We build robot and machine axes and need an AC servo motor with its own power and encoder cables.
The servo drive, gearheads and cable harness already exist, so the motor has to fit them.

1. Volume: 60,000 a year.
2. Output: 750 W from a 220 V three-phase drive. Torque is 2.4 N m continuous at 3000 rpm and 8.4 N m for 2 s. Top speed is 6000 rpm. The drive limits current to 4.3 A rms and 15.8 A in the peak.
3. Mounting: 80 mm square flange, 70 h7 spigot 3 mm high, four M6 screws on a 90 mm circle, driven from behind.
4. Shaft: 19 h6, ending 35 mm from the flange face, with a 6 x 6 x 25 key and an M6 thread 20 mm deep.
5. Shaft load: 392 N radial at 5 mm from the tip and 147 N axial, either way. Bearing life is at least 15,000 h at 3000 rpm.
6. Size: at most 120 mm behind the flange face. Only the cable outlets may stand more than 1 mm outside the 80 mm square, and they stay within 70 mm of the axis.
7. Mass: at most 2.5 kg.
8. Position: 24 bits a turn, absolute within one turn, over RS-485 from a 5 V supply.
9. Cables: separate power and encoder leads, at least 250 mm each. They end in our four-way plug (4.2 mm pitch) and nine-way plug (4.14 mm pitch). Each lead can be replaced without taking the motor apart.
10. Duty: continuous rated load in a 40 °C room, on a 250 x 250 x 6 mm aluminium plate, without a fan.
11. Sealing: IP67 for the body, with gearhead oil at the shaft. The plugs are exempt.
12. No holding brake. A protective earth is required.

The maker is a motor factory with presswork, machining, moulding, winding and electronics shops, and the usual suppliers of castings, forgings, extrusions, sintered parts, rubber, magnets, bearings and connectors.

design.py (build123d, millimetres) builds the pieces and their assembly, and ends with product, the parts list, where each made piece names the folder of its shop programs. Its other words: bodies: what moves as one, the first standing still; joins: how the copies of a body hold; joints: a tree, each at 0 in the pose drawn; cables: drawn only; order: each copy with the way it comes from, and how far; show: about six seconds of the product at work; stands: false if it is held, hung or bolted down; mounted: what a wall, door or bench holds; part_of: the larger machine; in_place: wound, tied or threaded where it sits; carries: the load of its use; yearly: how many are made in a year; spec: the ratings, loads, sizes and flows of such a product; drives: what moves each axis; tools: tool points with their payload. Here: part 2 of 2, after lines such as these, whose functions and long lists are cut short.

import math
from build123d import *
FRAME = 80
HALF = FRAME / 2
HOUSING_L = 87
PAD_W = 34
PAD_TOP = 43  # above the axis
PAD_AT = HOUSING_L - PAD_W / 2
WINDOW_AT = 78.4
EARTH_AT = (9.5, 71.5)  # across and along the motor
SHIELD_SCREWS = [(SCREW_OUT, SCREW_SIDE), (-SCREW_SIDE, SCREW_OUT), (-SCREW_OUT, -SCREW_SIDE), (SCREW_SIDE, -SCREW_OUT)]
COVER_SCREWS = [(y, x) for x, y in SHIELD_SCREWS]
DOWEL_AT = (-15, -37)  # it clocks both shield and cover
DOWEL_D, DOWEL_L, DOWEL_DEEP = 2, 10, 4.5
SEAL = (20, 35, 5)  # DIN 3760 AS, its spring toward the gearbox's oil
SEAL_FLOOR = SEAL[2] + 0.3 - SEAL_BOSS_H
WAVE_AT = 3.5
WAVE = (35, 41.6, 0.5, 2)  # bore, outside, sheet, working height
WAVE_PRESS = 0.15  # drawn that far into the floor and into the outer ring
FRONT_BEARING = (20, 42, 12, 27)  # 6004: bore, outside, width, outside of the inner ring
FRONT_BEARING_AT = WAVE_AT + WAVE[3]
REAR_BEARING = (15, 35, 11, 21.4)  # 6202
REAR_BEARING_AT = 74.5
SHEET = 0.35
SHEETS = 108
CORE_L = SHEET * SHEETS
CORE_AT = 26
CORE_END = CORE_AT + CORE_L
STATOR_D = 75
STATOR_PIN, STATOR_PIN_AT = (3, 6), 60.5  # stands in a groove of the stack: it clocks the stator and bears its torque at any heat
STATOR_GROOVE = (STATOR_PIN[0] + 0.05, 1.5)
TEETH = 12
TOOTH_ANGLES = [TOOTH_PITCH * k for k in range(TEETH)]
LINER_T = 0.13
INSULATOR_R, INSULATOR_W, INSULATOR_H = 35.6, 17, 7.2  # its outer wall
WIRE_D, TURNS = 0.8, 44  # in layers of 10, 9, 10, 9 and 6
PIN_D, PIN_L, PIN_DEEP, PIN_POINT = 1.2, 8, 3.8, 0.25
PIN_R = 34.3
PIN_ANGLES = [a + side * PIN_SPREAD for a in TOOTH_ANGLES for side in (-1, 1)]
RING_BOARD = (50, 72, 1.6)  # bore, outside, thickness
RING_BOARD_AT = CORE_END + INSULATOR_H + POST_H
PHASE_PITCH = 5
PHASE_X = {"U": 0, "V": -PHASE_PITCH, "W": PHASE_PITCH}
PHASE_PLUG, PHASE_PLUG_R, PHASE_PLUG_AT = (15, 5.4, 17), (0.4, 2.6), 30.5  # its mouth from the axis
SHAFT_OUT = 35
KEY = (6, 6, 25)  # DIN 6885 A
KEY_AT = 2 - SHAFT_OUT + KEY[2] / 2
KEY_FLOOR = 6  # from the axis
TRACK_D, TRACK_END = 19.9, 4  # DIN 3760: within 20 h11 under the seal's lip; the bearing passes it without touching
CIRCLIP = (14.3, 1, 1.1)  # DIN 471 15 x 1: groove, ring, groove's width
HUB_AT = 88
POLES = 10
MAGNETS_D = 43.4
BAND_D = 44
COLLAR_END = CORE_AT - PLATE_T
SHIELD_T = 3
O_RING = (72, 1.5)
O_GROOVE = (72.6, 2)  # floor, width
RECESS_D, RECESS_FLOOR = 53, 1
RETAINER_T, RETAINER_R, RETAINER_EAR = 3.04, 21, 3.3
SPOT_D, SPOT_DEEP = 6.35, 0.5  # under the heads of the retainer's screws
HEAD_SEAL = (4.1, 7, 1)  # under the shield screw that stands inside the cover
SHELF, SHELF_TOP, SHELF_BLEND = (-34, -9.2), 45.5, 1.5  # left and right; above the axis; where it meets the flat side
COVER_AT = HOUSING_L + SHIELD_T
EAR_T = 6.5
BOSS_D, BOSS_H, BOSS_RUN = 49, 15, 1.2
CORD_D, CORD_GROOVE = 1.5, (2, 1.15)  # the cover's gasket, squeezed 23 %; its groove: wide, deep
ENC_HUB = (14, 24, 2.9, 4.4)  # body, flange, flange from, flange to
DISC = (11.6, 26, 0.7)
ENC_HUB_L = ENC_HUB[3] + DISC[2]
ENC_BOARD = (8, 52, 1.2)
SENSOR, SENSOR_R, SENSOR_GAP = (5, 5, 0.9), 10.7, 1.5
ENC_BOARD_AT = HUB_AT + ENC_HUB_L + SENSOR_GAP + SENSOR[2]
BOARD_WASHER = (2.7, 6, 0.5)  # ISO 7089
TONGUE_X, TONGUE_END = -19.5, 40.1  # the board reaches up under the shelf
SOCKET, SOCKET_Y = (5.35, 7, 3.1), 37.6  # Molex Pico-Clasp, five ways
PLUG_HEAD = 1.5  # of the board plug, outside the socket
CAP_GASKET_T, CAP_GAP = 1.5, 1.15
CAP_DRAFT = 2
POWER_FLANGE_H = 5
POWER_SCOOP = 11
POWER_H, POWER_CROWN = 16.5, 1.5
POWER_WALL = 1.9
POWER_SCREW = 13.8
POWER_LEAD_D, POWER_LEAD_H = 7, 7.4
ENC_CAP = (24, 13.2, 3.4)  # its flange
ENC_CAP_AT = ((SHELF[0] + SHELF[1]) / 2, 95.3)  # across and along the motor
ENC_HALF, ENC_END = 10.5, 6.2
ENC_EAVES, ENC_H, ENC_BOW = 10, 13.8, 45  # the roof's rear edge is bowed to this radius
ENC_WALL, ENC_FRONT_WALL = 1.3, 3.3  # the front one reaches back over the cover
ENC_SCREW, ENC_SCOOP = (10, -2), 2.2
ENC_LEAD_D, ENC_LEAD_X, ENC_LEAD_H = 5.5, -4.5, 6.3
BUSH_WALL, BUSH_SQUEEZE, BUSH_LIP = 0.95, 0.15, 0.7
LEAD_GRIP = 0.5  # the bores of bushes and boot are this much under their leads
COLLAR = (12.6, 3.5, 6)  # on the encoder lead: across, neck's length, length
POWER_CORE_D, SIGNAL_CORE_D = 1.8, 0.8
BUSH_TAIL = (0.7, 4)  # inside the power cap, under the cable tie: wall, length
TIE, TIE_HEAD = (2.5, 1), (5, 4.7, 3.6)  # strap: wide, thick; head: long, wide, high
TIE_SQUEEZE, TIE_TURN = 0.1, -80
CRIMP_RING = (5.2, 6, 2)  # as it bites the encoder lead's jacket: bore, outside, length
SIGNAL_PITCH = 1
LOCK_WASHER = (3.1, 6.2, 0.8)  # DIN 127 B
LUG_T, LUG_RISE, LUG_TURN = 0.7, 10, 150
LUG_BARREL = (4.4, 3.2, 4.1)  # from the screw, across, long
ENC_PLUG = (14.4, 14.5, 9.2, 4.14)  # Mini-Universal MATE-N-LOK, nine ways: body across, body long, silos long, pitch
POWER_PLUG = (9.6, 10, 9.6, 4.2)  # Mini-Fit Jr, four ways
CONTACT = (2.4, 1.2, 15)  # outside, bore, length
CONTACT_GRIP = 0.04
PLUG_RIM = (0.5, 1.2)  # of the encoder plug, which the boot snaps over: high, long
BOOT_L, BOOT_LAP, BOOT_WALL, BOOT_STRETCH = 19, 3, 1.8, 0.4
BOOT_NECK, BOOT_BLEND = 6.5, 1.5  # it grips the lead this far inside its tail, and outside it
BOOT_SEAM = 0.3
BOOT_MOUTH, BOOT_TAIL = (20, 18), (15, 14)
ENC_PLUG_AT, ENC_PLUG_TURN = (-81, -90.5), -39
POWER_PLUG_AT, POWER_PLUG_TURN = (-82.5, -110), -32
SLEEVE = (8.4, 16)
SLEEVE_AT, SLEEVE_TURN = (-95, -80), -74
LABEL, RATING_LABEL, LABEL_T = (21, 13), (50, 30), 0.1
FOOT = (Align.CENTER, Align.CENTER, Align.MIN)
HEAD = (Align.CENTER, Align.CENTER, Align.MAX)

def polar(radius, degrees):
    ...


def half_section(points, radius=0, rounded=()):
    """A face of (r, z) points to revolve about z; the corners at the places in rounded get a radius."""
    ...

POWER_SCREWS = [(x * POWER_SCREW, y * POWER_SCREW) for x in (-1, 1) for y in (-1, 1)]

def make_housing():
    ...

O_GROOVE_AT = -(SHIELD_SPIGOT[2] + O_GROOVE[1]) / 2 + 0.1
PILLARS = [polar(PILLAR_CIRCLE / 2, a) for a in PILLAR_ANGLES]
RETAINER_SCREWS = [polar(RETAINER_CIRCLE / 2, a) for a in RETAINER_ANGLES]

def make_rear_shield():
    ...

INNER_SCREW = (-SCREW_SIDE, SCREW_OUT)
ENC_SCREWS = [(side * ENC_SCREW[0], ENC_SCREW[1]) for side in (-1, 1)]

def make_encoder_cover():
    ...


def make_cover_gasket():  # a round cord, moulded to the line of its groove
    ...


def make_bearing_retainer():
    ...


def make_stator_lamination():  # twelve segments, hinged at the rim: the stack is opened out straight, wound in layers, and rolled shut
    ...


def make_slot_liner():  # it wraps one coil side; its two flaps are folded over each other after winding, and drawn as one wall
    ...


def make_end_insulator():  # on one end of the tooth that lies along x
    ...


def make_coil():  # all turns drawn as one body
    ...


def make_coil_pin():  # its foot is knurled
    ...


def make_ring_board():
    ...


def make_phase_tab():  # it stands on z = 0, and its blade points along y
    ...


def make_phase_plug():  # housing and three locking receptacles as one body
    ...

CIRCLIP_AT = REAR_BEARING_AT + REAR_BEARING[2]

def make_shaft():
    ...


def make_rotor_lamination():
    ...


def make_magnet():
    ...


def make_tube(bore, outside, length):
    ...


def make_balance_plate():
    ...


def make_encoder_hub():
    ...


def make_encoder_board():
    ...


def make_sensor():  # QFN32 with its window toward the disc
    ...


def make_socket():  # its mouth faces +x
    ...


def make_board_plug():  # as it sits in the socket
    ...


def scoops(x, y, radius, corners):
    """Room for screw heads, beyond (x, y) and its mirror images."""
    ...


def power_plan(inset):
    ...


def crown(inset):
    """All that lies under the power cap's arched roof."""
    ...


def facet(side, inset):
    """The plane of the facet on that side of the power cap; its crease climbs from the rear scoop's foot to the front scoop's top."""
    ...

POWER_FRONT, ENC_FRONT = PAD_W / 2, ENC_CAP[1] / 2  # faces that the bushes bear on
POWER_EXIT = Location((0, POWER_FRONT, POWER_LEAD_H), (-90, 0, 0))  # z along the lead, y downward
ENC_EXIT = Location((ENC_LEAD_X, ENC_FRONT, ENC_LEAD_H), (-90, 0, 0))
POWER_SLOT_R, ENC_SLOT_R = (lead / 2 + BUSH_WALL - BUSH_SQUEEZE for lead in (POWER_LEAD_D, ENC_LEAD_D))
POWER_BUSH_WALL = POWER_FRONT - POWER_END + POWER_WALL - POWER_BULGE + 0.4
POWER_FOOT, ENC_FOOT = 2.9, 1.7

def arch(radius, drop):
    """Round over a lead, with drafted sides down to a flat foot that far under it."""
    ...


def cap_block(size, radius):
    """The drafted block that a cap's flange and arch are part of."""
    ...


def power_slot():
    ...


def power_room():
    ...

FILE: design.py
def make_power_cap():
    with BuildPart() as hood:
        extrude(Pos(0, 0, POWER_FLANGE_H - 1) * power_plan(0), amount=POWER_H, dir=(0, 0, 1), taper=CAP_DRAFT)
        add(crown(0), mode=Mode.INTERSECT)
        for side in (-1, 1):
            split(bisect_by=facet(side, 0), keep=Keep.BOTTOM)
        fillet(hood.faces().sort_by(Axis.Z)[-1].edges(), 0.4)
    with BuildPart() as cap:
        add(cap_block((PAD_W, PAD_W), 1.5))
        with BuildPart(mode=Mode.INTERSECT):  # the flange, and the arch that the bush bears on
            Box(2 * PAD_W, 2 * PAD_W, POWER_FLANGE_H, align=FOOT)
            extrude(POWER_EXIT * arch(POWER_SLOT_R + 1.8, POWER_LEAD_H), amount=POWER_BUSH_WALL, dir=(0, -1, 0))
        fillet(cap.edges().filter_by_position(Axis.Z, POWER_FLANGE_H, POWER_FLANGE_H).filter_by(lambda edge: abs(edge.center().X) > POWER_SCOOP or edge.center().Y < 0), 0.4)
        add(hood.part)
        with Locations(*POWER_SCREWS):  # feet that limit the gasket's squeeze
            Cone(POWER_FOOT - 0.05, POWER_FOOT, CAP_GAP, align=FOOT)
        add([power_room(), power_slot()], mode=Mode.SUBTRACT)
        with Locations(*POWER_SCREWS):
            Cone(3 / 2, 2.8 / 2, POWER_FLANGE_H, align=FOOT, mode=Mode.SUBTRACT)
        with Locations((0, 0, POWER_H + 0.9)):  # dimple in the crown
            Sphere(1.2, mode=Mode.SUBTRACT)
    return cap.part


def beside_screws(radius):
    """The encoder cap's rear corners, up to that radius round each screw."""
    return scoops(ENC_SCREW[0] - radius, -ENC_SCREW[1] - radius, radius, [(-1, -1), (1, -1)])


def encoder_plan(inset):
    with BuildSketch() as plan:
        RectangleRounded(2 * (ENC_HALF - inset), 2 * (ENC_END - inset), 2.2 - inset)
        add(beside_screws(ENC_SCOOP + inset), mode=Mode.SUBTRACT)
    return plan.sketch


def roof(inset):
    """All that lies under the encoder cap's hipped roof."""
    half, end, top = ENC_HALF - inset, ENC_END - inset, ENC_H - inset
    with BuildPart() as under:
        with BuildSketch(Plane.XZ):
            Polygon((-half - 1, 0), (half + 1, 0), (half + 1, ENC_EAVES - 1.2 - inset / 2), (half - 3, top), (3 - half, top), (-half - 1, ENC_EAVES - 1.2 - inset / 2), align=None)
        extrude(amount=ENC_CAP[1], both=True)
        with BuildSketch(Plane.YZ):
            Polygon((-end - 1, 0), (end + 1, 0), (end + 1, top - 0.4), (0, top), (-end - 1, top - 0.4), align=None)
        extrude(amount=ENC_CAP[0], both=True, mode=Mode.INTERSECT)
        with Locations((0, ENC_BOW - end)):  # the rear wall leans in above a crease
            Cone(ENC_BOW + 2.4, ENC_BOW - 1, top + 0.1, align=FOOT, mode=Mode.INTERSECT)
    return under.part


def encoder_slot():
    with BuildPart() as way:
        extrude(ENC_EXIT * arch(ENC_SLOT_R, ENC_LEAD_H), amount=ENC_FRONT_WALL + 0.5, dir=(0, -1, 0))
    return way.part


def encoder_room():
    with BuildPart() as room:
        with BuildSketch():
            add(encoder_plan(ENC_WALL - 0.1))
            with Locations((0, ENC_FRONT - ENC_FRONT_WALL + 0.1)):
                Rectangle(*ENC_CAP[:2], align=(Align.CENTER, Align.MIN), mode=Mode.SUBTRACT)
        extrude(amount=ENC_H, dir=(0, 0, 1), taper=1)
        add(roof(ENC_WALL), mode=Mode.INTERSECT)
    return room.part


def make_encoder_cap():
    with BuildPart() as hood:
        extrude(Pos(0, 0, ENC_CAP[2] - 1) * encoder_plan(0), amount=ENC_H, dir=(0, 0, 1), taper=1)
        add(roof(0), mode=Mode.INTERSECT)
    with BuildPart() as cap:
        add(cap_block(ENC_CAP, 1))
        with BuildPart(mode=Mode.INTERSECT):  # the flange, and the arch that the bush bears on
            Box(2 * ENC_CAP[0], 2 * ENC_CAP[1], ENC_CAP[2], align=FOOT)
            extrude(ENC_EXIT * arch(ENC_SLOT_R + 1.2, ENC_LEAD_H), amount=ENC_WALL, dir=(0, -1, 0))
        add(hood.part)
        with BuildSketch(Plane.XY.offset(CAP_GAP)):  # long feet: they limit the gasket's squeeze, and the screws hold the cap level on them
            RectangleRounded(*ENC_CAP[:2], 1)
            add(beside_screws(ENC_FOOT), mode=Mode.INTERSECT)
        extrude(amount=-CAP_GAP, taper=CAP_DRAFT)
        add([encoder_room(), encoder_slot()], mode=Mode.SUBTRACT)
        with Locations(*ENC_SCREWS):
            Cone(2.3 / 2, 2.2 / 2, ENC_CAP[2], align=FOOT, mode=Mode.SUBTRACT)
    return cap.part


def make_power_gasket():
    with BuildPart() as gasket:
        with BuildSketch():
            RectangleRounded(PAD_W - 0.2, PAD_W - 0.2, 1.5)
            add(scoops(POWER_SCREW - POWER_FOOT - 0.1, POWER_SCREW - POWER_FOOT - 0.1, POWER_FOOT + 0.1, [(a, b) for a in (-1, 1) for b in (-1, 1)]), mode=Mode.SUBTRACT)
            add(offset(power_plan(POWER_WALL + 0.9), 0.3, mode=Mode.PRIVATE) & Rectangle(PAD_W - 6.4, PAD_W - 6.4, mode=Mode.PRIVATE), mode=Mode.SUBTRACT)
        extrude(amount=CAP_GASKET_T)
    return gasket.part


def make_encoder_gasket():  # it lies wholly on the cover
    front, rear = ENC_CAP_AT[1] - COVER_AT - 0.1, -ENC_FRONT
    mouth, back = ENC_FRONT - ENC_FRONT_WALL - BUSH_LIP, ENC_WALL - ENC_END
    with BuildPart() as gasket:
        with BuildSketch():
            with Locations((0, (front + rear) / 2)):
                RectangleRounded(2 * ENC_HALF + 1, front - rear, 1)
            add(beside_screws(ENC_FOOT + 0.1), mode=Mode.SUBTRACT)
            with Locations((0, (mouth + back) / 2)):
                RectangleRounded(2 * (ENC_SCREW[0] - ENC_SCOOP - ENC_WALL), mouth - back, 1, mode=Mode.SUBTRACT)
        extrude(amount=CAP_GASKET_T)
    return gasket.part


def make_bush(lead, height, wall, outside):
    """A rubber bush for a lead at that height; its flat foot presses on the gasket and keeps it from turning.

    z = 0 lies on the cap, whose wall is that thick; outside is its round shape along the lead, as (r, z).
    """
    bore, neck, drop = (lead - LEAD_GRIP) / 2, lead / 2 + BUSH_WALL, height - CAP_GAP
    with BuildPart() as bush:
        extrude(arch(neck, drop), amount=wall, dir=(0, 0, -1))
        extrude(Pos(0, 0, -wall) * arch(neck + 0.6, drop), amount=BUSH_LIP, dir=(0, 0, -1))
        extrude(arch(neck + 1, drop), amount=2 * BUSH_LIP, dir=(0, 0, 1))
        revolve(half_section([(0, outside[0][1]), *outside, (0, outside[-1][1])]), Axis.Z)
        Cylinder(bore, FRAME, mode=Mode.SUBTRACT)
    return bush.part


POWER_JACKET_END = -POWER_BUSH_WALL - BUSH_LIP - BUSH_TAIL[1]
ENC_JACKET_END = -ENC_FRONT_WALL - BUSH_LIP - CRIMP_RING[2]


def make_power_bush():
    tail = POWER_LEAD_D / 2 + BUSH_TAIL[0]
    return make_bush(POWER_LEAD_D, POWER_LEAD_H, POWER_BUSH_WALL, [(tail, POWER_JACKET_END), (tail, 0), (POWER_SLOT_R + 1, 2 * BUSH_LIP), (tail, 4)])


def make_encoder_bush():
    r, neck, end = COLLAR[0] / 2, ENC_SLOT_R + 1, COLLAR[1] + COLLAR[2]
    return make_bush(ENC_LEAD_D, ENC_LEAD_H, ENC_FRONT_WALL, [(neck, 0), (neck, COLLAR[1]), (r - 0.4, COLLAR[1]), (r, COLLAR[1] + 0.4), (r - 0.3, end - 1), (r - 1.3, end)])


def make_cable_tie():  # drawn closed round the tail of the power bush
    r, (wide, thick) = POWER_LEAD_D / 2 + BUSH_TAIL[0] - TIE_SQUEEZE, TIE
    with BuildPart() as tie:
        with Locations((-r - thick / 2, -r - TIE_HEAD[2] / 2)):
            Box(TIE_HEAD[0], TIE_HEAD[2], TIE_HEAD[1])
        fillet(tie.edges().filter_by(Axis.Y), thick)
        with BuildSketch():
            Circle(r + thick)
            Rectangle(r + thick, r + thick, align=Align.MAX)
            Circle(r, mode=Mode.SUBTRACT)
            Rectangle(r, r, align=Align.MAX, mode=Mode.SUBTRACT)
        extrude(amount=wide / 2, both=True)
    return tie.part


BARREL_PLACE = Location((LUG_BARREL[0], 0, LUG_BARREL[1] / 2), (0, 90 - LUG_RISE, 0))


def make_earth_lug():  # its barrel rises toward +x
    with BuildPart() as lug:
        with BuildSketch():
            Circle(5.5 / 2)
            Rectangle(4.2, 3, align=(Align.MIN, Align.CENTER))
            Circle(3.2 / 2, mode=Mode.SUBTRACT)
        extrude(amount=LUG_T)
        with Locations(BARREL_PLACE):
            Cylinder(LUG_BARREL[1] / 2, LUG_BARREL[2], align=FOOT)
            Cylinder(POWER_CORE_D / 2, LUG_BARREL[2], align=FOOT, mode=Mode.SUBTRACT)
        with Locations((LUG_BARREL[0] + 0.3, 0, 0)):
            Box(1.6, 2, LUG_T, align=FOOT)
    return lug.part


# Plugs

def ways(plug, count):
    return [((i - (count - 1) / 2) * plug[3], (j - (count - 1) / 2) * plug[3]) for j in range(count) for i in range(count)]


def make_plug(plug, count, rim=None):
    """A latched housing of count x count ways along z; its latch lies toward +x."""
    across, body, silo, pitch = plug
    with BuildPart() as housing:
        Box(across, across, body, align=FOOT)
        chamfer(housing.edges().filter_by(Axis.Z), 0.3)
        if rim:
            Box(across + 2 * rim[0], across + 2 * rim[0], rim[1], align=FOOT)
            chamfer(housing.edges().group_by(Axis.Z)[0], rim[0])
        with BuildSketch(Plane.XY.offset(body)) as silos:
            with Locations(*ways(plug, count)):
                Rectangle(pitch - 0.45, pitch - 0.45)
            chamfer(silos.faces().sort_by(Axis((0, 0, 0), (1, 1, 0)))[0].vertices().group_by(Axis.Y)[0], 0.8)  # key
        extrude(amount=silo)
        with BuildSketch(Plane.XZ):
            side = across / 2
            Polygon((side, body - 4), (side + 1.4, body - 4), (side + 1.4, body - 8), (side + 2.6, body - 8), (side + 2.6, body + 5), (side + 1.9, body + 6.5),
                    (side + 0.4, body + 5), (side + 0.4, body + 4), (side + 1.4, body + 4), (side + 1.4, body - 2.5), (side, body - 2.5), align=None)
        extrude(amount=1.9, both=True)
        with BuildSketch():
            with Locations(*ways(plug, count)):
                Rectangle(CONTACT[0] - CONTACT_GRIP, CONTACT[0] - CONTACT_GRIP)
        extrude(amount=body + silo, mode=Mode.SUBTRACT)
    return housing.part


def make_plug_boot():
    """Hood over the encoder plug's cores; the lead enters at z = 0, and a ring crimped on its jacket bears on the neck."""
    inside, bore = ENC_PLUG[0] - BOOT_STRETCH, (ENC_LEAD_D - LEAD_GRIP) / 2
    sections = ((0, BOOT_TAIL), (BOOT_L * 0.4, (BOOT_TAIL[0] + 0.8, BOOT_TAIL[1] + 0.8)), (BOOT_L * 0.7, (BOOT_MOUTH[0] - 0.3, BOOT_MOUTH[1] - 0.3)), (BOOT_L, BOOT_MOUTH))
    with BuildPart() as boot:
        for z, size in sections:
            with BuildSketch(Plane.XY.offset(z)):
                RectangleRounded(*size, 1.2)
        loft(ruled=True)
        for z, size in sections:  # the seam along its top
            with BuildSketch(Plane.XY.offset(z)):
                with Locations((0, size[1] / 2)):
                    RegularPolygon(BOOT_SEAM, 4)
        loft(ruled=True, mode=Mode.SUBTRACT)
        Cone(bore + 1, bore + 1 + BOOT_BLEND, BOOT_BLEND, align=HEAD)
        for z, size in ((BOOT_WALL, BOOT_TAIL[1] - 2 * BOOT_WALL + 0.4), (BOOT_L - BOOT_LAP, inside - 1.6)):
            with BuildSketch(Plane.XY.offset(z)):
                RectangleRounded(size, size, 0.5)
        loft(ruled=True, mode=Mode.SUBTRACT)
        with Locations((0, 0, BOOT_L - BOOT_LAP)):
            Box(inside, inside, BOOT_LAP, align=FOOT, mode=Mode.SUBTRACT)
            Box(inside + 2 * PLUG_RIM[0], inside + 2 * PLUG_RIM[0], PLUG_RIM[1], align=FOOT, mode=Mode.SUBTRACT)
        Cone(bore + 1.6, bore + 1.4, BOOT_NECK, align=FOOT)
        Cylinder(bore, 2 * BOOT_NECK, mode=Mode.SUBTRACT)
    return boot.part


def make_label(size):
    with BuildPart() as label:
        with BuildSketch():
            RectangleRounded(*size, 0.6)
        extrude(amount=LABEL_T)
    return label.part


# Standard parts

CAP_HEADS = {2: (3.8, 1.5), 2.5: (4.5, 2), 3: (5.5, 2.5), 4: (7, 3)}  # ISO 4762: head, key


def make_screw(d, length):
    head, key = CAP_HEADS[d]
    with BuildPart() as screw:
        revolve(half_section([(0, -length), (0.38 * d, -length), (d / 2, 0.12 * d - length), (d / 2, 0), (head / 2, 0), (head / 2, 0.9 * d), (0.45 * head, d), (0, d)]), Axis.Z)
        with BuildSketch(Plane.XY.offset(d)):
            RegularPolygon(key / 2, 6, major_radius=False)
        extrude(amount=-0.55 * d, mode=Mode.SUBTRACT)
    return screw.part


def make_lock_washer():
    with BuildPart() as washer:
        add(make_tube(*LOCK_WASHER))
        Box(LOCK_WASHER[1], 0.3, LOCK_WASHER[2], align=(Align.MIN, Align.CENTER, Align.MIN), mode=Mode.SUBTRACT)
    return washer.part


def make_dowel(d, length):
    with BuildPart() as dowel:
        Cylinder(d / 2, length, align=FOOT)
        chamfer(dowel.edges().filter_by(GeomType.CIRCLE), d / 10)
    return dowel.part


def ball_track(bearing, play):
    bore, outside, width, _ = bearing
    with BuildPart() as track:
        with Locations((0, 0, width / 2)):
            Torus((bore + outside) / 4, 0.13 * (outside - bore) + play)
    return track.part


def make_inner_ring(bearing):
    bore, _, width, shoulder = bearing
    with BuildPart() as ring:
        add(make_tube(bore, shoulder, width))
        chamfer(ring.edges().filter_by(GeomType.CIRCLE).group_by(SortBy.RADIUS)[0], 0.4)
        add(ball_track(bearing, 0.03), mode=Mode.SUBTRACT)
    return ring.part


def make_outer_ring(bearing):
    """With its balls and seals as one body"""
    bore, outside, width, shoulder = bearing
    r, seal, gap = outside / 2, (outside - shoulder + bore) / 2 + 0.5, shoulder / 2 + 0.05
    with BuildPart() as ring:
        revolve(half_section([(gap, 0.3), (seal, 0.3), (seal, 0), (r - 0.4, 0), (r, 0.4), (r, width - 0.4), (r - 0.4, width), (seal, width), (seal, width - 0.3), (gap, width - 0.3)]), Axis.Z)
        add(ball_track(bearing, 0))
    return ring.part


def make_oil_seal():
    r, h, w = TRACK_D / 2, (SEAL[1] - TRACK_D) / 2, SEAL[2]  # its lips as they lie on the track
    ring = [(0.93, 0), (1, 0.1), (1, 0.9), (0.93, 1), (0.76, 1), (0.72, 0.95), (0.72, 0.28)]
    lip = [(0.3, 0.28), (0.25, 0.42), (0.3, 0.56), (0.3, 0.76), (0.36, 0.8), (0.36, 0.88), (0.3, 0.95), (0.23, 0.95), (0, 0.72), (0.205, 0.28), (0.22, 0)]
    with BuildPart() as seal:
        with BuildSketch(Plane.XZ):
            with BuildLine():
                Polyline(*[(r + a * h, b * w) for a, b in ring], *[(r + a * w, b * w) for a, b in lip], close=True)
            make_face()
            with Locations((r + 0.34 * w, 0.66 * w)):
                Circle(0.07 * w)  # garter spring
            with BuildLine():  # dust lip
                Polyline(*[(r + a * w, b * w) for a, b in [(0.25, 0.02), (0.25, 0.2), (0, 0.1), (0, 0.04)]], close=True)
            make_face()
        revolve(axis=Axis.Z)
    return seal.part


def make_wave_washer():
    wave = (WAVE[3] - WAVE[2]) / 2 + WAVE_PRESS
    rims = [Edge.make_spline([(*polar(d / 2, a), wave + wave * math.cos(math.radians(3 * a))) for a in range(0, 360, 10)], periodic=True) for d in WAVE[:2]]
    with BuildPart() as washer:
        extrude(Face.make_surface_from_curves(*rims), amount=WAVE[2], dir=(0, 0, 1))
    return washer.part


def make_key():
    with BuildPart() as key:
        with BuildSketch():
            SlotOverall(KEY[2], KEY[0])
        extrude(amount=KEY[1])
        chamfer(key.faces().sort_by(Axis.Z)[0].edges() + key.faces().sort_by(Axis.Z)[-1].edges(), 0.3)
    return key.part


def make_circlip():
    inner, lug, back, hole, wide, gap = CIRCLIP[0] / 2, 3.6, 2.2, 1.7, 3.4, 3.3
    across = (gap + wide) / 2
    with BuildPart() as ring:
        with BuildSketch() as flat:
            with Locations((0, 0.2 * back)):
                Circle(inner + 0.8 * back)
            with Locations((-across, -0.6 * inner), (across, -0.6 * inner)):
                Rectangle(wide, inner + lug, align=(Align.CENTER, Align.MAX))
            Circle(inner + lug, mode=Mode.INTERSECT)
            Circle(inner, mode=Mode.SUBTRACT)
            Rectangle(gap, inner + 2 * lug, align=(Align.CENTER, Align.MAX), mode=Mode.SUBTRACT)
            fillet(flat.vertices(), 0.15 * back)
            down = math.sqrt((inner + lug - hole) ** 2 - across**2)
            with Locations((-across, -down), (across, -down)):
                Circle(hole / 2, mode=Mode.SUBTRACT)
        extrude(amount=CIRCLIP[1])
    return ring.part


def make_o_ring():
    with BuildPart() as ring:
        Torus((O_GROOVE[0] + O_RING[1]) / 2, O_RING[1] / 2)  # stretched onto its groove's floor
    return ring.part


# Places

def at(depth, turn=0, x=0, y=0):
    """On the motor's axis, that far behind the flange face."""
    return Location((0, 0, HALF), (90, 0, 0)) * Pos(x, y, depth) * Rot(0, 0, turn)


def lying(x, y, height, turn):
    """On the floor, with the piece's z along that heading and its y upward."""
    return Pos(x, y, height) * Rot(0, 0, turn + 90) * Rot(90, 0, 0)


POWER_SEAT = Pos(0, -PAD_AT, HALF + PAD_TOP)
ENC_SEAT = Pos(ENC_CAP_AT[0], -ENC_CAP_AT[1], HALF + SHELF_TOP)
POWER_OUTLET, ENC_OUTLET = POWER_SEAT * POWER_EXIT, ENC_SEAT * ENC_EXIT
TIE_PLACE = POWER_OUTLET * Pos(0, 0, POWER_JACKET_END + TIE[0] / 2 + 0.2) * Rot(0, 0, TIE_TURN)
LUG_PLACE = Pos(EARTH_AT[0], -EARTH_AT[1], HALF + PAD_TOP) * Rot(0, 0, LUG_TURN)
SOCKET_PLACE = at(ENC_BOARD_AT + ENC_BOARD[2], 90, TONGUE_X, SOCKET_Y)
BOOT_PLACE = lying(*ENC_PLUG_AT, BOOT_MOUTH[1] / 2, ENC_PLUG_TURN)
BOOT_JACKET_END = BOOT_NECK + CRIMP_RING[2] + 0.5
ENC_PLUG_PLACE = BOOT_PLACE * Pos(0, 0, BOOT_L - BOOT_LAP)
POWER_PLUG_PLACE = lying(*POWER_PLUG_AT, POWER_PLUG[0] / 2, POWER_PLUG_TURN) * Rot(0, 0, 180)
SLEEVE_PLACE = lying(*SLEEVE_AT, SLEEVE[0] / 2, SLEEVE_TURN)
ENC_WAYS = [ways(ENC_PLUG, 3)[pin - 1] for pin in (1, 4, 7, 8, 9)]
POWER_WAYS = ways(POWER_PLUG, 2)
ENC_CONTACT_AT, POWER_CONTACT_AT = (plug[1] + plug[2] - CONTACT[2] - 1 for plug in (ENC_PLUG, POWER_PLUG))

# The two leads as they lie, between the cap and the plug
POWER_LOOP = [(-6, -30, 91), (-28, -1, 82), (-53, 19, 65), (-77, 17, 45), (-95, -5, 25), (-101, -40, 10)]
ENC_LOOP = [(-31, -60, 92), (-34, -30, 91), (-45, 11, 82), (-65, 33, 68), (-89, 30, 50), (-105, 2, 34), (-107, -34, 22), (-97, -66, 14)]

# The earth core's loop under the power cap, which makes it the last core to be strained: place and heading
EARTH_LOOP = [((0, 1.4, 5), (0, -1, -0.1)), ((-5.7, -4.3, 3.6), (-1, 0, -0.1)), ((-11.4, 1.4, 2.8), (0, 1, 0)), ((-5.7, 7, 2.4), (1, 0, 0))]


def point(place, x=0, y=0, z=0):
    return [round(v, 2) for v in (place * Pos(x, y, z)).position]


def passing(place, x=0, y=0, z=0, way=(0, 0, 1)):
    """A point of a cable and its heading, both given in that place's frame."""
    return ["frame", point(place, x, y, z), [round(v, 3) for v in ((place * Pos(*way)).position - place.position).normalized()]]


def swung(first, between, last):
    """From first to last through the free points between, each heading from its forerunner to its follower."""
    row = [Vector(*p) for p in (first[1], *between, last[1])]
    return [first, *[["frame", list(b), [round(v, 3) for v in (c - a).normalized()]] for a, b, c in zip(row, row[1:], row[2:])], last]


def cable(d, colour, *through):
    return {"d": d, "finish": colour + " plastic", "through": list(through)}


def cables():
    back, down = (0, 0, -1), (0, -1, 0)
    laid = [
        cable(POWER_LEAD_D, DARK, passing(POWER_OUTLET, z=POWER_JACKET_END), *swung(passing(POWER_OUTLET, z=4), POWER_LOOP, passing(SLEEVE_PLACE)), passing(SLEEVE_PLACE, z=SLEEVE[1])),
        cable(ENC_LEAD_D, DARK, passing(ENC_OUTLET, z=ENC_JACKET_END), *swung(passing(ENC_OUTLET, z=sum(COLLAR[1:])), ENC_LOOP, passing(BOOT_PLACE, z=-BOOT_BLEND)), passing(BOOT_PLACE, z=BOOT_JACKET_END))]
    spread, bend, top = POWER_CORE_D + 0.2, 3 * POWER_CORE_D + 0.2, PHASE_PLUG_AT + PHASE_PLUG[2]
    for x, colour in zip(PHASE_X.values(), ("red", "white", "black")):
        side = x / PHASE_PITCH
        laid.append(cable(POWER_CORE_D, colour, passing(POWER_OUTLET, side * spread, (abs(side) - 1) * spread, POWER_JACKET_END, back),
                          passing(at(WINDOW_AT), x, top + bend, -bend), passing(at(WINDOW_AT), x, top, 0, down)))
    barrel = LUG_PLACE * BARREL_PLACE
    laid.append(cable(POWER_CORE_D, "green", passing(POWER_OUTLET, 0, spread, POWER_JACKET_END, back), *[passing(POWER_SEAT, *place, way) for place, way in EARTH_LOOP],
                      passing(barrel, z=LUG_BARREL[2], way=back), passing(barrel, z=0.5, way=back)))
    for (x, y), colour in zip(POWER_WAYS, ("red", "white", "black", "green")):
        laid.append(cable(POWER_CORE_D, colour, passing(SLEEVE_PLACE, -x / 2, -y / 2, SLEEVE[1]), passing(POWER_PLUG_PLACE, x, y), passing(POWER_PLUG_PLACE, x, y, POWER_CONTACT_AT)))
    for k, colour in enumerate(("white", "orange", "brown", "blue", "grey")):  # data +, data -, 5 V, 0 V and screen, on ways 1 to 5 of the board's socket
        way, mouth = (k - 2) * SIGNAL_PITCH, SOCKET[0] / 2 + PLUG_HEAD
        laid.append(cable(SIGNAL_CORE_D, colour, passing(ENC_OUTLET, *polar(1.1, 72 * k - 90), ENC_JACKET_END, back),
                          *[passing(SOCKET_PLACE, x, way, SOCKET[2] / 2, (-1, 0, 0)) for x in (SHELF_TOP - SOCKET_Y, mouth)]))
        x, y = ENC_WAYS[k]
        laid.append(cable(SIGNAL_CORE_D, colour, passing(BOOT_PLACE, x / 4, y / 4, BOOT_JACKET_END), passing(ENC_PLUG_PLACE, x, y), passing(ENC_PLUG_PLACE, x, y, ENC_CONTACT_AT)))
    return laid


def copies(name, count):
    return [f"{name}-{k + 1}" for k in range(count)]


def put(names, way=None, travel=20):
    step = {"put": [names] if isinstance(names, str) else names}
    return {**step, "from": list(way), "travel": travel} if way else step


def made(folder, material, finish, **more):
    return {"folder": folder, "material": material, "finish": finish, **more}


def bought(name, material, finish, grams, **more):
    return {"bought": name, "material": material, "finish": finish, "grams": grams, **more}


DARK = "#3a3b3f"
REAR, FRONT, ABOVE = (0, -1, 0), (0, 1, 0), (0, 0, 1)
STATOR_STACK, ROTOR_STACK = copies("Stator lamination", SHEETS), copies("Rotor lamination", SHEETS)
LINERS, COILS, PINS, MAGNETS = copies("Slot liner", 2 * TEETH), copies("Coil", TEETH), copies("Coil pin", 2 * TEETH), copies("Magnet", POLES)
INSULATORS, TABS = copies("End insulator", 2 * TEETH), copies("Phase tab", len(PHASE_X))
FRONT_INSULATORS, REAR_INSULATORS = INSULATORS[:TEETH], INSULATORS[TEETH:]
ENC_CONTACTS, POWER_CONTACTS = copies("Encoder contact", len(ENC_WAYS)), copies("Power contact", len(POWER_WAYS))

if __name__ == "__main__":
    stator_lamination, rotor_lamination, liner, insulator = make_stator_lamination(), make_rotor_lamination(), make_slot_liner(), make_end_insulator()
    coil, pin, magnet, plate = make_coil(), make_coil_pin(), make_magnet(), make_balance_plate()
    contact, tab, crimp_ring, washer = make_tube(CONTACT[1], CONTACT[0], CONTACT[2]), make_phase_tab(), make_tube(*CRIMP_RING), make_tube(*BOARD_WASHER)
    m2x8, m25x8, m25x10, m3x16, m4x12 = (make_screw(*size) for size in ((2, 8), (2.5, 8), (2.5, 10), (3, 16), (4, 12)))
    assembly = Compound(children=[
        at(0) * make_housing(),  # Housing-1
        at(HOUSING_L) * make_rear_shield(),  # Rear shield-1
        at(COVER_AT) * make_encoder_cover(),  # Encoder cover-1
        at(COVER_AT + CORD_GROOVE[1] / 2) * make_cover_gasket(),  # Cover gasket-1
        at(HOUSING_L + O_GROOVE_AT + O_GROOVE[1] / 2) * make_o_ring(),  # O-ring-1
        at(HOUSING_L - DOWEL_DEEP, 0, *DOWEL_AT) * make_dowel(DOWEL_D, DOWEL_L),  # Dowel-1
        at(STATOR_PIN_AT, 0, 0, STATOR_D / 2 - STATOR_GROOVE[1] + 0.2) * Rot(-90, 0, 0) * make_dowel(*STATOR_PIN),  # Stator pin-1
        at(HOUSING_L + SHIELD_T, 0, *INNER_SCREW) * make_tube(*HEAD_SEAL),  # Bonded seal-1
        *[at(HOUSING_L + SHIELD_T + HEAD_SEAL[2] * (p == INNER_SCREW), 0, *p) * m4x12 for p in SHIELD_SCREWS],  # Shield screw
        *[at(COVER_AT + EAR_T, 0, *p) * m3x16 for p in COVER_SCREWS],  # Cover screw
        *[at(CORE_AT + k * SHEET) * stator_lamination for k in range(SHEETS)],  # Stator lamination
        *[at(CORE_AT + CORE_L / 2, a) * Rot(flip, 0, 0) * liner for a in TOOTH_ANGLES for flip in (0, 180)],  # Slot liner
        *[at(z, a) * Rot(flip, 0, 0) * insulator for z, flip in ((CORE_AT, 180), (CORE_END, 0)) for a in TOOTH_ANGLES],  # End insulator
        *[at(CORE_AT + CORE_L / 2, a) * coil for a in TOOTH_ANGLES],  # Coil
        *[at(CORE_END + INSULATOR_H - PIN_DEEP, 0, *polar(PIN_R, a)) * pin for a in PIN_ANGLES],  # Coil pin
        at(RING_BOARD_AT) * make_ring_board(),  # Ring board-1
        *[at(RING_BOARD_AT + RING_BOARD[2], 0, x) * tab for x in PHASE_X.values()],  # Phase tab
        at(WINDOW_AT) * make_phase_plug(),  # Phase plug-1
        at(0) * make_shaft(),  # Shaft-1

        at(KEY_AT, 0, 0, KEY_FLOOR) * Rot(-90, 0, 90) * make_key(),  # Key-1
        *[at(CORE_AT + k * SHEET) * rotor_lamination for k in range(SHEETS)],  # Rotor lamination
        *[at(CORE_AT, 90 + k * 360 / POLES) * magnet for k in range(POLES)],  # Magnet
        at(CORE_AT) * make_tube(MAGNETS_D, BAND_D, CORE_L),  # Magnet band-1
        *[at(z) * plate for z in (COLLAR_END, CORE_END)],  # Balance plate
        at(SEAL_FLOOR) * Rot(180, 0, 0) * make_oil_seal(),  # Oil seal-1
        at(WAVE_AT - WAVE_PRESS) * make_wave_washer(),  # Wave washer-1
        at(FRONT_BEARING_AT) * make_inner_ring(FRONT_BEARING),  # Front bearing inner-1
        at(FRONT_BEARING_AT) * make_outer_ring(FRONT_BEARING),  # Front bearing outer-1
        at(REAR_BEARING_AT) * make_inner_ring(REAR_BEARING),  # Rear bearing inner-1
        at(REAR_BEARING_AT) * make_outer_ring(REAR_BEARING),  # Rear bearing outer-1
        at(CIRCLIP_AT) * make_circlip(),  # Circlip-1
        at(REAR_BEARING_AT - RETAINER_T) * make_bearing_retainer(),  # Bearing retainer-1
        *[at(HOUSING_L + RECESS_FLOOR - SPOT_DEEP, 0, *p) * m3x16 for p in RETAINER_SCREWS],  # Retainer screw
        at(HUB_AT) * make_encoder_hub(),  # Encoder hub-1
        at(HUB_AT + ENC_HUB[3]) * make_tube(*DISC),  # Code disc-1
        at(HUB_AT + ENC_HUB_L) * make_screw(3, 8),  # Hub screw-1
        at(ENC_BOARD_AT) * make_encoder_board(),  # Encoder board-1
        at(ENC_BOARD_AT, 0, SENSOR_R) * make_sensor(),  # Optical sensor-1
        SOCKET_PLACE * make_socket(),  # Board socket-1
        SOCKET_PLACE * make_board_plug(),  # Board plug-1
        *[at(ENC_BOARD_AT + ENC_BOARD[2], 0, *p) * washer for p in PILLARS],  # Board washer
        *[at(ENC_BOARD_AT + ENC_BOARD[2] + BOARD_WASHER[2], 0, *p) * m25x8 for p in PILLARS],  # Board screw
        POWER_SEAT * make_power_cap(),  # Power cap-1
        POWER_SEAT * Pos(0, 0, (CAP_GAP - CAP_GASKET_T) / 2) * make_power_gasket(),  # Power gasket-1
        *[POWER_SEAT * Pos(*p, POWER_FLANGE_H) * m25x10 for p in POWER_SCREWS],  # Power cap screw
        POWER_OUTLET * make_power_bush(),  # Power bush-1
        TIE_PLACE * make_cable_tie(),  # Power cable tie-1
        LUG_PLACE * make_earth_lug(),  # Earth lug-1
        LUG_PLACE * Pos(0, 0, LUG_T) * make_lock_washer(),  # Lock washer-1
        LUG_PLACE * Pos(0, 0, LUG_T + LOCK_WASHER[2]) * make_screw(3, 6),  # Earth screw-1
        ENC_SEAT * make_encoder_cap(),  # Encoder cap-1
        ENC_SEAT * Pos(0, 0, (CAP_GAP - CAP_GASKET_T) / 2) * make_encoder_gasket(),  # Encoder gasket-1
        *[ENC_SEAT * Pos(*p, ENC_CAP[2]) * m2x8 for p in ENC_SCREWS],  # Encoder cap screw
        ENC_OUTLET * make_encoder_bush(),  # Encoder bush-1
        ENC_OUTLET * Pos(0, 0, ENC_JACKET_END) * crimp_ring,  # Crimp ring-1
        BOOT_PLACE * Pos(0, 0, BOOT_NECK) * crimp_ring,  # Crimp ring-2
        ENC_PLUG_PLACE * make_plug(ENC_PLUG, 3, PLUG_RIM),  # Encoder plug-1
        BOOT_PLACE * make_plug_boot(),  # Plug boot-1
        POWER_PLUG_PLACE * make_plug(POWER_PLUG, 2),  # Power plug-1
        *[ENC_PLUG_PLACE * Pos(*p, ENC_CONTACT_AT) * contact for p in ENC_WAYS],  # Encoder contact
        *[POWER_PLUG_PLACE * Pos(*p, POWER_CONTACT_AT) * contact for p in POWER_WAYS],  # Power contact
        SLEEVE_PLACE * make_tube(POWER_LEAD_D, *SLEEVE),  # Shrink sleeve-1
        at(COVER_AT + BOSS_H) * make_label(LABEL),  # Caution label-1
        Location((-HALF, -HOUSING_L / 2, HALF), (0, -90, 90)) * make_label(RATING_LABEL),  # Rating label-1
    ])

product = {
    "name": "AC servo motor, 750 W, 80 mm frame",
    "yearly": 60000,
    "pieces": {
        "Housing": made("housing", "aluminium A380", DARK + " paint"),
        "Rear shield": made("rear_shield", "aluminium A380", DARK + " paint"),
        "Encoder cover": made("encoder_cover", "aluminium A380", DARK + " paint"),
        "Cover gasket": made("cover_gasket", "rubber NBR", "black rubber"),
        "Bearing retainer": made("bearing_retainer", "steel DC01", "zinc steel"),
        "Stator lamination": made("stator_lamination", "electrical steel M270-35A", "steel"),
        "End insulator": made("end_insulator", "PBT-GF30 V0", "#d9d4c3 plastic"),
        "Coil pin": made("coil_pin", "brass C260", "tin"),
        "Ring board": made("ring_board", "FR4", "green"),
        "Shaft": made("shaft", "steel C45", "bright steel"),
        "Rotor lamination": made("rotor_lamination", "electrical steel M270-35A", "steel"),
        "Balance plate": made("balance_plate", "aluminium 5052-H32", "aluminium"),
        "Encoder hub": made("encoder_hub", "aluminium 6061-T6", "aluminium"),
        "Encoder board": made("encoder_board", "FR4", "green"),
        "Power cap": made("power_cap", "PA6-GF30 V0", "#45484e plastic"),
        "Power gasket": made("power_gasket", "rubber NBR", "black rubber"),
        "Power bush": made("power_bush", "rubber NBR", "black rubber"),
        "Encoder cap": made("encoder_cap", "PA6-GF30", "#45484e plastic"),
        "Encoder gasket": made("encoder_gasket", "rubber NBR", "black rubber"),
        "Encoder bush": made("encoder_bush", "rubber NBR", DARK + " rubber"),
        "Plug boot": made("plug_boot", "TPE", DARK + " plastic"),
        "Coil": bought(f"enamelled copper winding wire {WIRE_D} mm, grade 2, class 180, {TURNS} turns", "copper", "copper", 22),  # the maker winds it from bought wire
        "Slot liner": bought(f"pre-creased wrap-round slot liner, aramid insulating paper {LINER_T} mm, 42.8 long", "aramid paper", "#efe9d6 plastic", 0.17),
        "Magnet": bought("neodymium loaf magnet N48SH, 10.8 x 3.2 x 37.8, nickel plated", "neodymium", "nickel", 9.1),
        "Magnet band": bought("glass-fibre banding tape 0.3 mm, resin impregnated", "glass fibre", "#cdbb7c plastic", 2.9),  # the maker winds and cures it from bought tape
        # Both bearings are ordered with C3 clearance, which their m5 seats and the warm shaft need, and with low-particle polyurea grease for 150 C
        # Their seals are the non-contact kind (2RZ), which runs cool: the oil seal keeps the dirt out
        "Front bearing inner": {"bought": "BEARING 6004"},
        "Front bearing outer": {"bought": "BEARING 6004"},
        "Rear bearing inner": {"bought": "BEARING 6202"},
        "Rear bearing outer": {"bought": "BEARING 6202"},
        "Wave washer": bought("wave spring washer for bearing 6004, 41.6 x 35 x 0.5, free height 3.25, 75 N at 2", "spring steel", "bright steel", 1.6, flexible=True),
        "Circlip": bought("shaft circlip DIN 471 15 x 1, groove 14.3 x 1.1", "spring steel", "blackened spring steel", 0.7),
        "Oil seal": bought("rotary shaft seal 20 x 35 x 5, type AS, fkm", "rubber FKM", "#5a3324 rubber", 7),
        "O-ring": {"bought": "ORING 72x1.5"},
        "Key": bought("parallel key DIN6885 A 6 x 6 x 25, steel C45", "steel C45", "bright steel", 6.7),
        "Dowel": {"bought": "ISO2338 2x10"},
        "Stator pin": {"bought": "ISO2338 3x6"},
        "Bonded seal": bought("bonded seal M4, 4.1 x 7 x 1, nitrile", "steel", "zinc steel", 0.15),
        "Lock washer": bought("spring lock washer M3, DIN 127 B, 3.1 x 6.2 x 0.8", "spring steel", "zinc steel", 0.11),
        "Shield screw": {"bought": "ISO4762 M4x12", "finish": "blackened steel"},
        "Cover screw": {"bought": "ISO4762 M3x16", "finish": "blackened steel"},
        "Retainer screw": {"bought": "ISO4762 M3x16"},
        "Hub screw": {"bought": "ISO4762 M3x8"},
        "Board screw": {"bought": "ISO4762 M2.5x8"},
        "Board washer": {"bought": "ISO7089 M2.5"},
        "Power cap screw": {"bought": "ISO4762 M2.5x10", "finish": "zinc steel"},
        "Encoder cap screw": {"bought": "ISO4762 M2x8", "finish": "zinc steel"},
        "Earth screw": {"bought": "ISO4762 M3x6", "finish": "zinc steel"},
        "Earth lug": bought("crimp ring terminal M3, 0.75 mm2, protective earth", "copper", "tin", 0.4),
        "Phase tab": bought("right-angle board tab DIN 46244 2.8 x 0.8, two solder legs, 16 A", "brass", "tin", 0.3),
        "Phase plug": bought("keyed plug with three locking crimp receptacles 2.8 x 0.8, 5 pitch, 300 V 16 A, 125 C", "pa66", "#e8e0c8 plastic", 1.6),
        "Code disc": bought("reflective code disc 26 x 11.6 x 0.7, chrome on glass", "glass", "chrome", 0.75),
        "Optical sensor": bought("reflective optical encoder chip, bonded to the maker's pin table, QFN32, 5 V, 125 C", "epoxy", "black plastic", 0.06),
        "Board socket": bought("board socket Molex Pico-Clasp 202396-0507, 5 ways, 105 C", "pa66", "#e8e0c8 plastic", 0.15),
        "Board plug": bought("latching crimp plug Molex Pico-Clasp, 5 ways, 105 C", "PBT", "white plastic", 0.1),
        "Power plug": bought("plug housing Mini-Fit Jr, 4 ways, 600 V 9 A", "PA6", "#26282a plastic", 1.2),
        "Encoder plug": bought("plug housing Mini-Universal MATE-N-LOK, 9 ways", "PA6", "#2e3033 plastic", 3.2),
        "Power contact": bought("crimp socket contact, 0.75 mm2, 9 A", "brass", "tin", 0.15),
        "Encoder contact": bought("crimp socket contact, 0.08 mm2", "brass", "tin", 0.15),
        "Power cable tie": bought("cable tie 2.5 x 100, heat-stabilised nylon, 80 N", "pa66", "natural white nylon", 0.15, flexible=True),
        "Crimp ring": bought("strain-relief crimp ring for a 5.5 mm jacket, 2 long", "brass", "tin", 0.12),
        "Shrink sleeve": bought("heat-shrink sleeve 9.5 mm, 16 long", "polyolefin", "#26282a plastic", 0.3),
        "Caution label": bought("self-adhesive polyester label 21 x 13, printed with the hot-surface sign ISO 7010 W017", "PET", "#f0e68c plastic", 0.04),
        "Rating label": bought("self-adhesive polyester label 50 x 30", "PET", "#c8cacc plastic", 0.2),
    },
    "bodies": {
        "frame": ["Housing-1"],
        "rotor": ["Shaft-1", "Key-1", *ROTOR_STACK, *MAGNETS, "Magnet band-1", "Balance plate-1", "Balance plate-2", "Front bearing inner-1", "Rear bearing inner-1",
                  "Circlip-1", "Encoder hub-1", "Code disc-1", "Hub screw-1"],
    },
    "joins": [
        *[[a, b, "glue"] for stack in (STATOR_STACK, ROTOR_STACK) for a, b in zip(stack, stack[1:])],  # bonding varnish
        *[[sheet, "Housing-1", "press"] for sheet in STATOR_STACK],  # its seam is welded, and it is shrunk into the warmed housing
        *[[sheet, "Shaft-1", "press"] for sheet in ROTOR_STACK],
        # Impregnating resin bonds insulators, liners and coils to each other and to the whole stack
        *[[a, STATOR_STACK[0], "glue"] for a in FRONT_INSULATORS], *[[a, STATOR_STACK[-1], "glue"] for a in REAR_INSULATORS],
        *[[a, COILS[k // 2], "glue"] for k, a in enumerate(LINERS)],
        *[[a, b, "glue"] for a, b in zip(COILS, REAR_INSULATORS)],
        *[[a, REAR_INSULATORS[k // 2], "press"] for k, a in enumerate(PINS)],
        *[[a, COILS[k // 2], "solder"] for k, a in enumerate(PINS)],
        *[[a, "Ring board-1", "solder"] for a in PINS + TABS],
        *[["Phase plug-1", a, "press"] for a in TABS],
        # Each magnet is glued on its flat of the whole stack; plate and band, which the same resin wets
        *[[a, b, "glue"] for a in MAGNETS for b in ("Balance plate-1", "Magnet band-1")],
        ["Balance plate-1", ROTOR_STACK[0], "glue"], ["Balance plate-2", ROTOR_STACK[-1], "glue"],  # the aluminium's grip on the shaft fades with heat
        *[[a, "Shaft-1", "press"] for a in ("Balance plate-1", "Balance plate-2", "Front bearing inner-1", "Rear bearing inner-1")],
        ["Stator pin-1", "Housing-1", "press"],
        # Key (N9) and dowel (m6) are driven into transition fits, and the seal's rubber skin is oversize; all are drawn size on size
        ["Key-1", "Shaft-1", "press"], ["Dowel-1", "Housing-1", "press"], ["Oil seal-1", "Housing-1", "press"],
        ["Circlip-1", "Shaft-1", "snap"],
        ["Code disc-1", "Encoder hub-1", "glue"],
        ["Encoder board-1", "Rear shield-1", "glue"],  # epoxy on the pillars and their lips, once the board is aligned
        ["Optical sensor-1", "Encoder board-1", "solder"], ["Board socket-1", "Encoder board-1", "solder"], ["Board plug-1", "Board socket-1", "press"],
        ["Plug boot-1", "Encoder plug-1", "snap"], ["Power cable tie-1", "Power bush-1", "clamp"],
        *[[a, "Encoder plug-1", "press"] for a in ENC_CONTACTS], *[[a, "Power plug-1", "press"] for a in POWER_CONTACTS],  # they lock by lances
        ["Caution label-1", "Encoder cover-1", "glue"], ["Rating label-1", "Housing-1", "glue"],
    ],
    "joints": [{"name": "shaft", "type": "hinge", "on": "frame", "moves": "rotor", "at": [0, 0, HALF], "axis": list(FRONT)}],
    "drives": [{"joint": "shaft", "by": ["Coil-1", "Magnet-1"], "rated": 2.4, "peak": 8.4, "speed": 36000, "brake": False}],  # all twelve coils on all ten magnets
    "tools": [{"on": "Shaft-1", "at": [0, SHAFT_OUT - 5, HALF], "payload_kg": 40}],
    # Rails, all from the servo drive in its cabinet:
    #   U, V, W: 220 V three-phase, 4.3 A rated and 15.8 A peak, pins 1 to 3 of the power plug, 0.75 mm2 cores to the phase plug on the ring board's tabs, twelve coils in star
    #     The drive's overload trip allows the peak for about 2 s and holds the rms to 4.3 A: a 9 A contact (10 milliohm, 0.1 J/K with its core's end) warms about 50 K in a peak
    #   earth: pin 4 of the power plug, to the lug on the housing
    #   5 V, 0.2 A: pins 7 and 8 of the encoder plug, to the encoder board, whose regulator gives 3.3 V
    #   position and temperature: RS-485 on pins 1 and 4 of the encoder plug, screen on pin 9
    # There is no brake or fan; the fuses and the stop circuit, which cuts the torque, belong to the drive.
    "cables": cables(),
    # Each stack is bonded aside and fitted whole; the stator is opened out for liners and winding, and shut for its board.
    # Both leads are finished and tested on the bench, with bush, tie or rings, sleeve or boot, and a plug at each end; their pieces go in one by one here
    "order": [
        {"group": "ring board", "steps": [put("Ring board-1"), put(TABS, REAR, 5)]},
        {"group": "stator", "steps": [
            put(STATOR_STACK[0]), *[put(sheet, REAR, 2) for sheet in STATOR_STACK[1:]], put(LINERS[::2], REAR, 45), put(LINERS[1::2], REAR, 45),
            put(FRONT_INSULATORS, FRONT, 10), put(REAR_INSULATORS, REAR, 10), put(PINS, REAR, 10),
            {"put": COILS, "in_place": "wound"}, put("@ring board", REAR, 10)]},
        {"group": "rotor", "steps": [
            put("Shaft-1"), put("Balance plate-1", REAR, 70), *[put(sheet, REAR, 66) for sheet in ROTOR_STACK], put(MAGNETS, REAR, 70), put("Balance plate-2", REAR, 30),
            {"put": ["Magnet band-1"], "in_place": "wound"}, put(["Front bearing inner-1", "Front bearing outer-1"], FRONT, 56),
            put("Bearing retainer-1", REAR, 22), put(["Rear bearing inner-1", "Rear bearing outer-1"], REAR, 20), put("Circlip-1", REAR, 10),
            put("Rear shield-1", REAR, 20), put(copies("Retainer screw", 3), REAR, 24), put("O-ring-1", FRONT, 125)]},
        {"group": "power bush", "steps": [put("Power bush-1"), {"put": ["Power cable tie-1"], "in_place": "tied"}]},
        {"group": "cover", "steps": [put("Encoder cover-1"), put("Cover gasket-1", FRONT, 5)]},
        {"group": "disc", "steps": [put("Encoder hub-1"), put("Code disc-1", REAR, 5)]},
        {"group": "board", "steps": [put("Encoder board-1"), put("Optical sensor-1", FRONT, 5), put("Board socket-1", REAR, 5)]},
        {"group": "boot", "steps": [put("Plug boot-1"), put("Crimp ring-2", passing(BOOT_PLACE)[2], 15)]},
        {"group": "encoder plug", "steps": [put("Encoder plug-1"), put(ENC_CONTACTS, passing(BOOT_PLACE, way=(0, 0, -1))[2], 25), put("@boot", passing(BOOT_PLACE, way=(0, 0, -1))[2], 6)]},
        {"group": "power plug", "steps": [put("Power plug-1"), put(POWER_CONTACTS, passing(POWER_PLUG_PLACE, way=(0, 0, -1))[2], 22)]},
        put("Housing-1"), put("Stator pin-1", ABOVE, 10), put("@stator", REAR, 75), put("Dowel-1", REAR, 8),
        put("Wave washer-1", REAR, 90), put("@rotor", REAR, 130), put("Bonded seal-1", REAR, 5), put(copies("Shield screw", 4), REAR, 16), put("Oil seal-1", FRONT, 42),
        put("@disc", REAR, 12), put("Hub screw-1", REAR, 12), put("@board", REAR, 10), put(copies("Board washer", 3), REAR, 5), put(copies("Board screw", 3), REAR, 12),
        put("@cover", REAR, 14), put(copies("Cover screw", 4), REAR, 22),
        put("Power gasket-1", ABOVE, 10), put("Phase plug-1", ABOVE, 18), put("Earth lug-1", ABOVE, 10), put("Lock washer-1", ABOVE, 10), put("Earth screw-1", ABOVE, 10),
        put("@power bush", ABOVE, 10), put("Power cap-1", ABOVE, 15), put(copies("Power cap screw", 4), ABOVE, 22),
        put("Encoder gasket-1", ABOVE, 10), put("Board plug-1", ABOVE, 15), put("Encoder bush-1", ABOVE, 10), put("Crimp ring-1", ABOVE, 10),
        put("Encoder cap-1", ABOVE, 15), put(copies("Encoder cap screw", 2), ABOVE, 20),
        put("Shrink sleeve-1", ABOVE, 20), put("@power plug", ABOVE, 20), put("@encoder plug", ABOVE, 20),
        put("Key-1", ABOVE, 10), put("Caution label-1", REAR, 5), put("Rating label-1", (-1, 0, 0), 5),
    ],
    "show": [
        {"move": {"shaft": 90}, "seconds": 0.7}, {"move": {"shaft": -90}, "seconds": 0.9}, {"move": {"shaft": 1080}, "seconds": 2.8, "steady": True}, {"move": {"shaft": 0}, "seconds": 1.8}],
    "carries": [{"on": ["Shaft-1"], "newtons": 392}],
    "stands": False,
    "mounted": ["Housing-1"],
    "part_of": "robot or machine axis",
    "spec": {
        "grams": 2200, "volts": 220, "watts": 750, "ip": 67,  # of the body; the plain plugs are not sealed
        "mates": [["Housing-1", "PCD 90"], ["Shaft-1", "M6"]],
        "loads": [{"on": "Shaft-1", "newtons": 392, "way": [0, 0, -1], "at": [0, SHAFT_OUT - 5, HALF]},
                  {"on": "Shaft-1", "newtons": 147, "way": list(REAR), "at": [0, SHAFT_OUT, HALF]},
                  {"joint": "shaft", "newton_metres": 8.4}],
    },
}
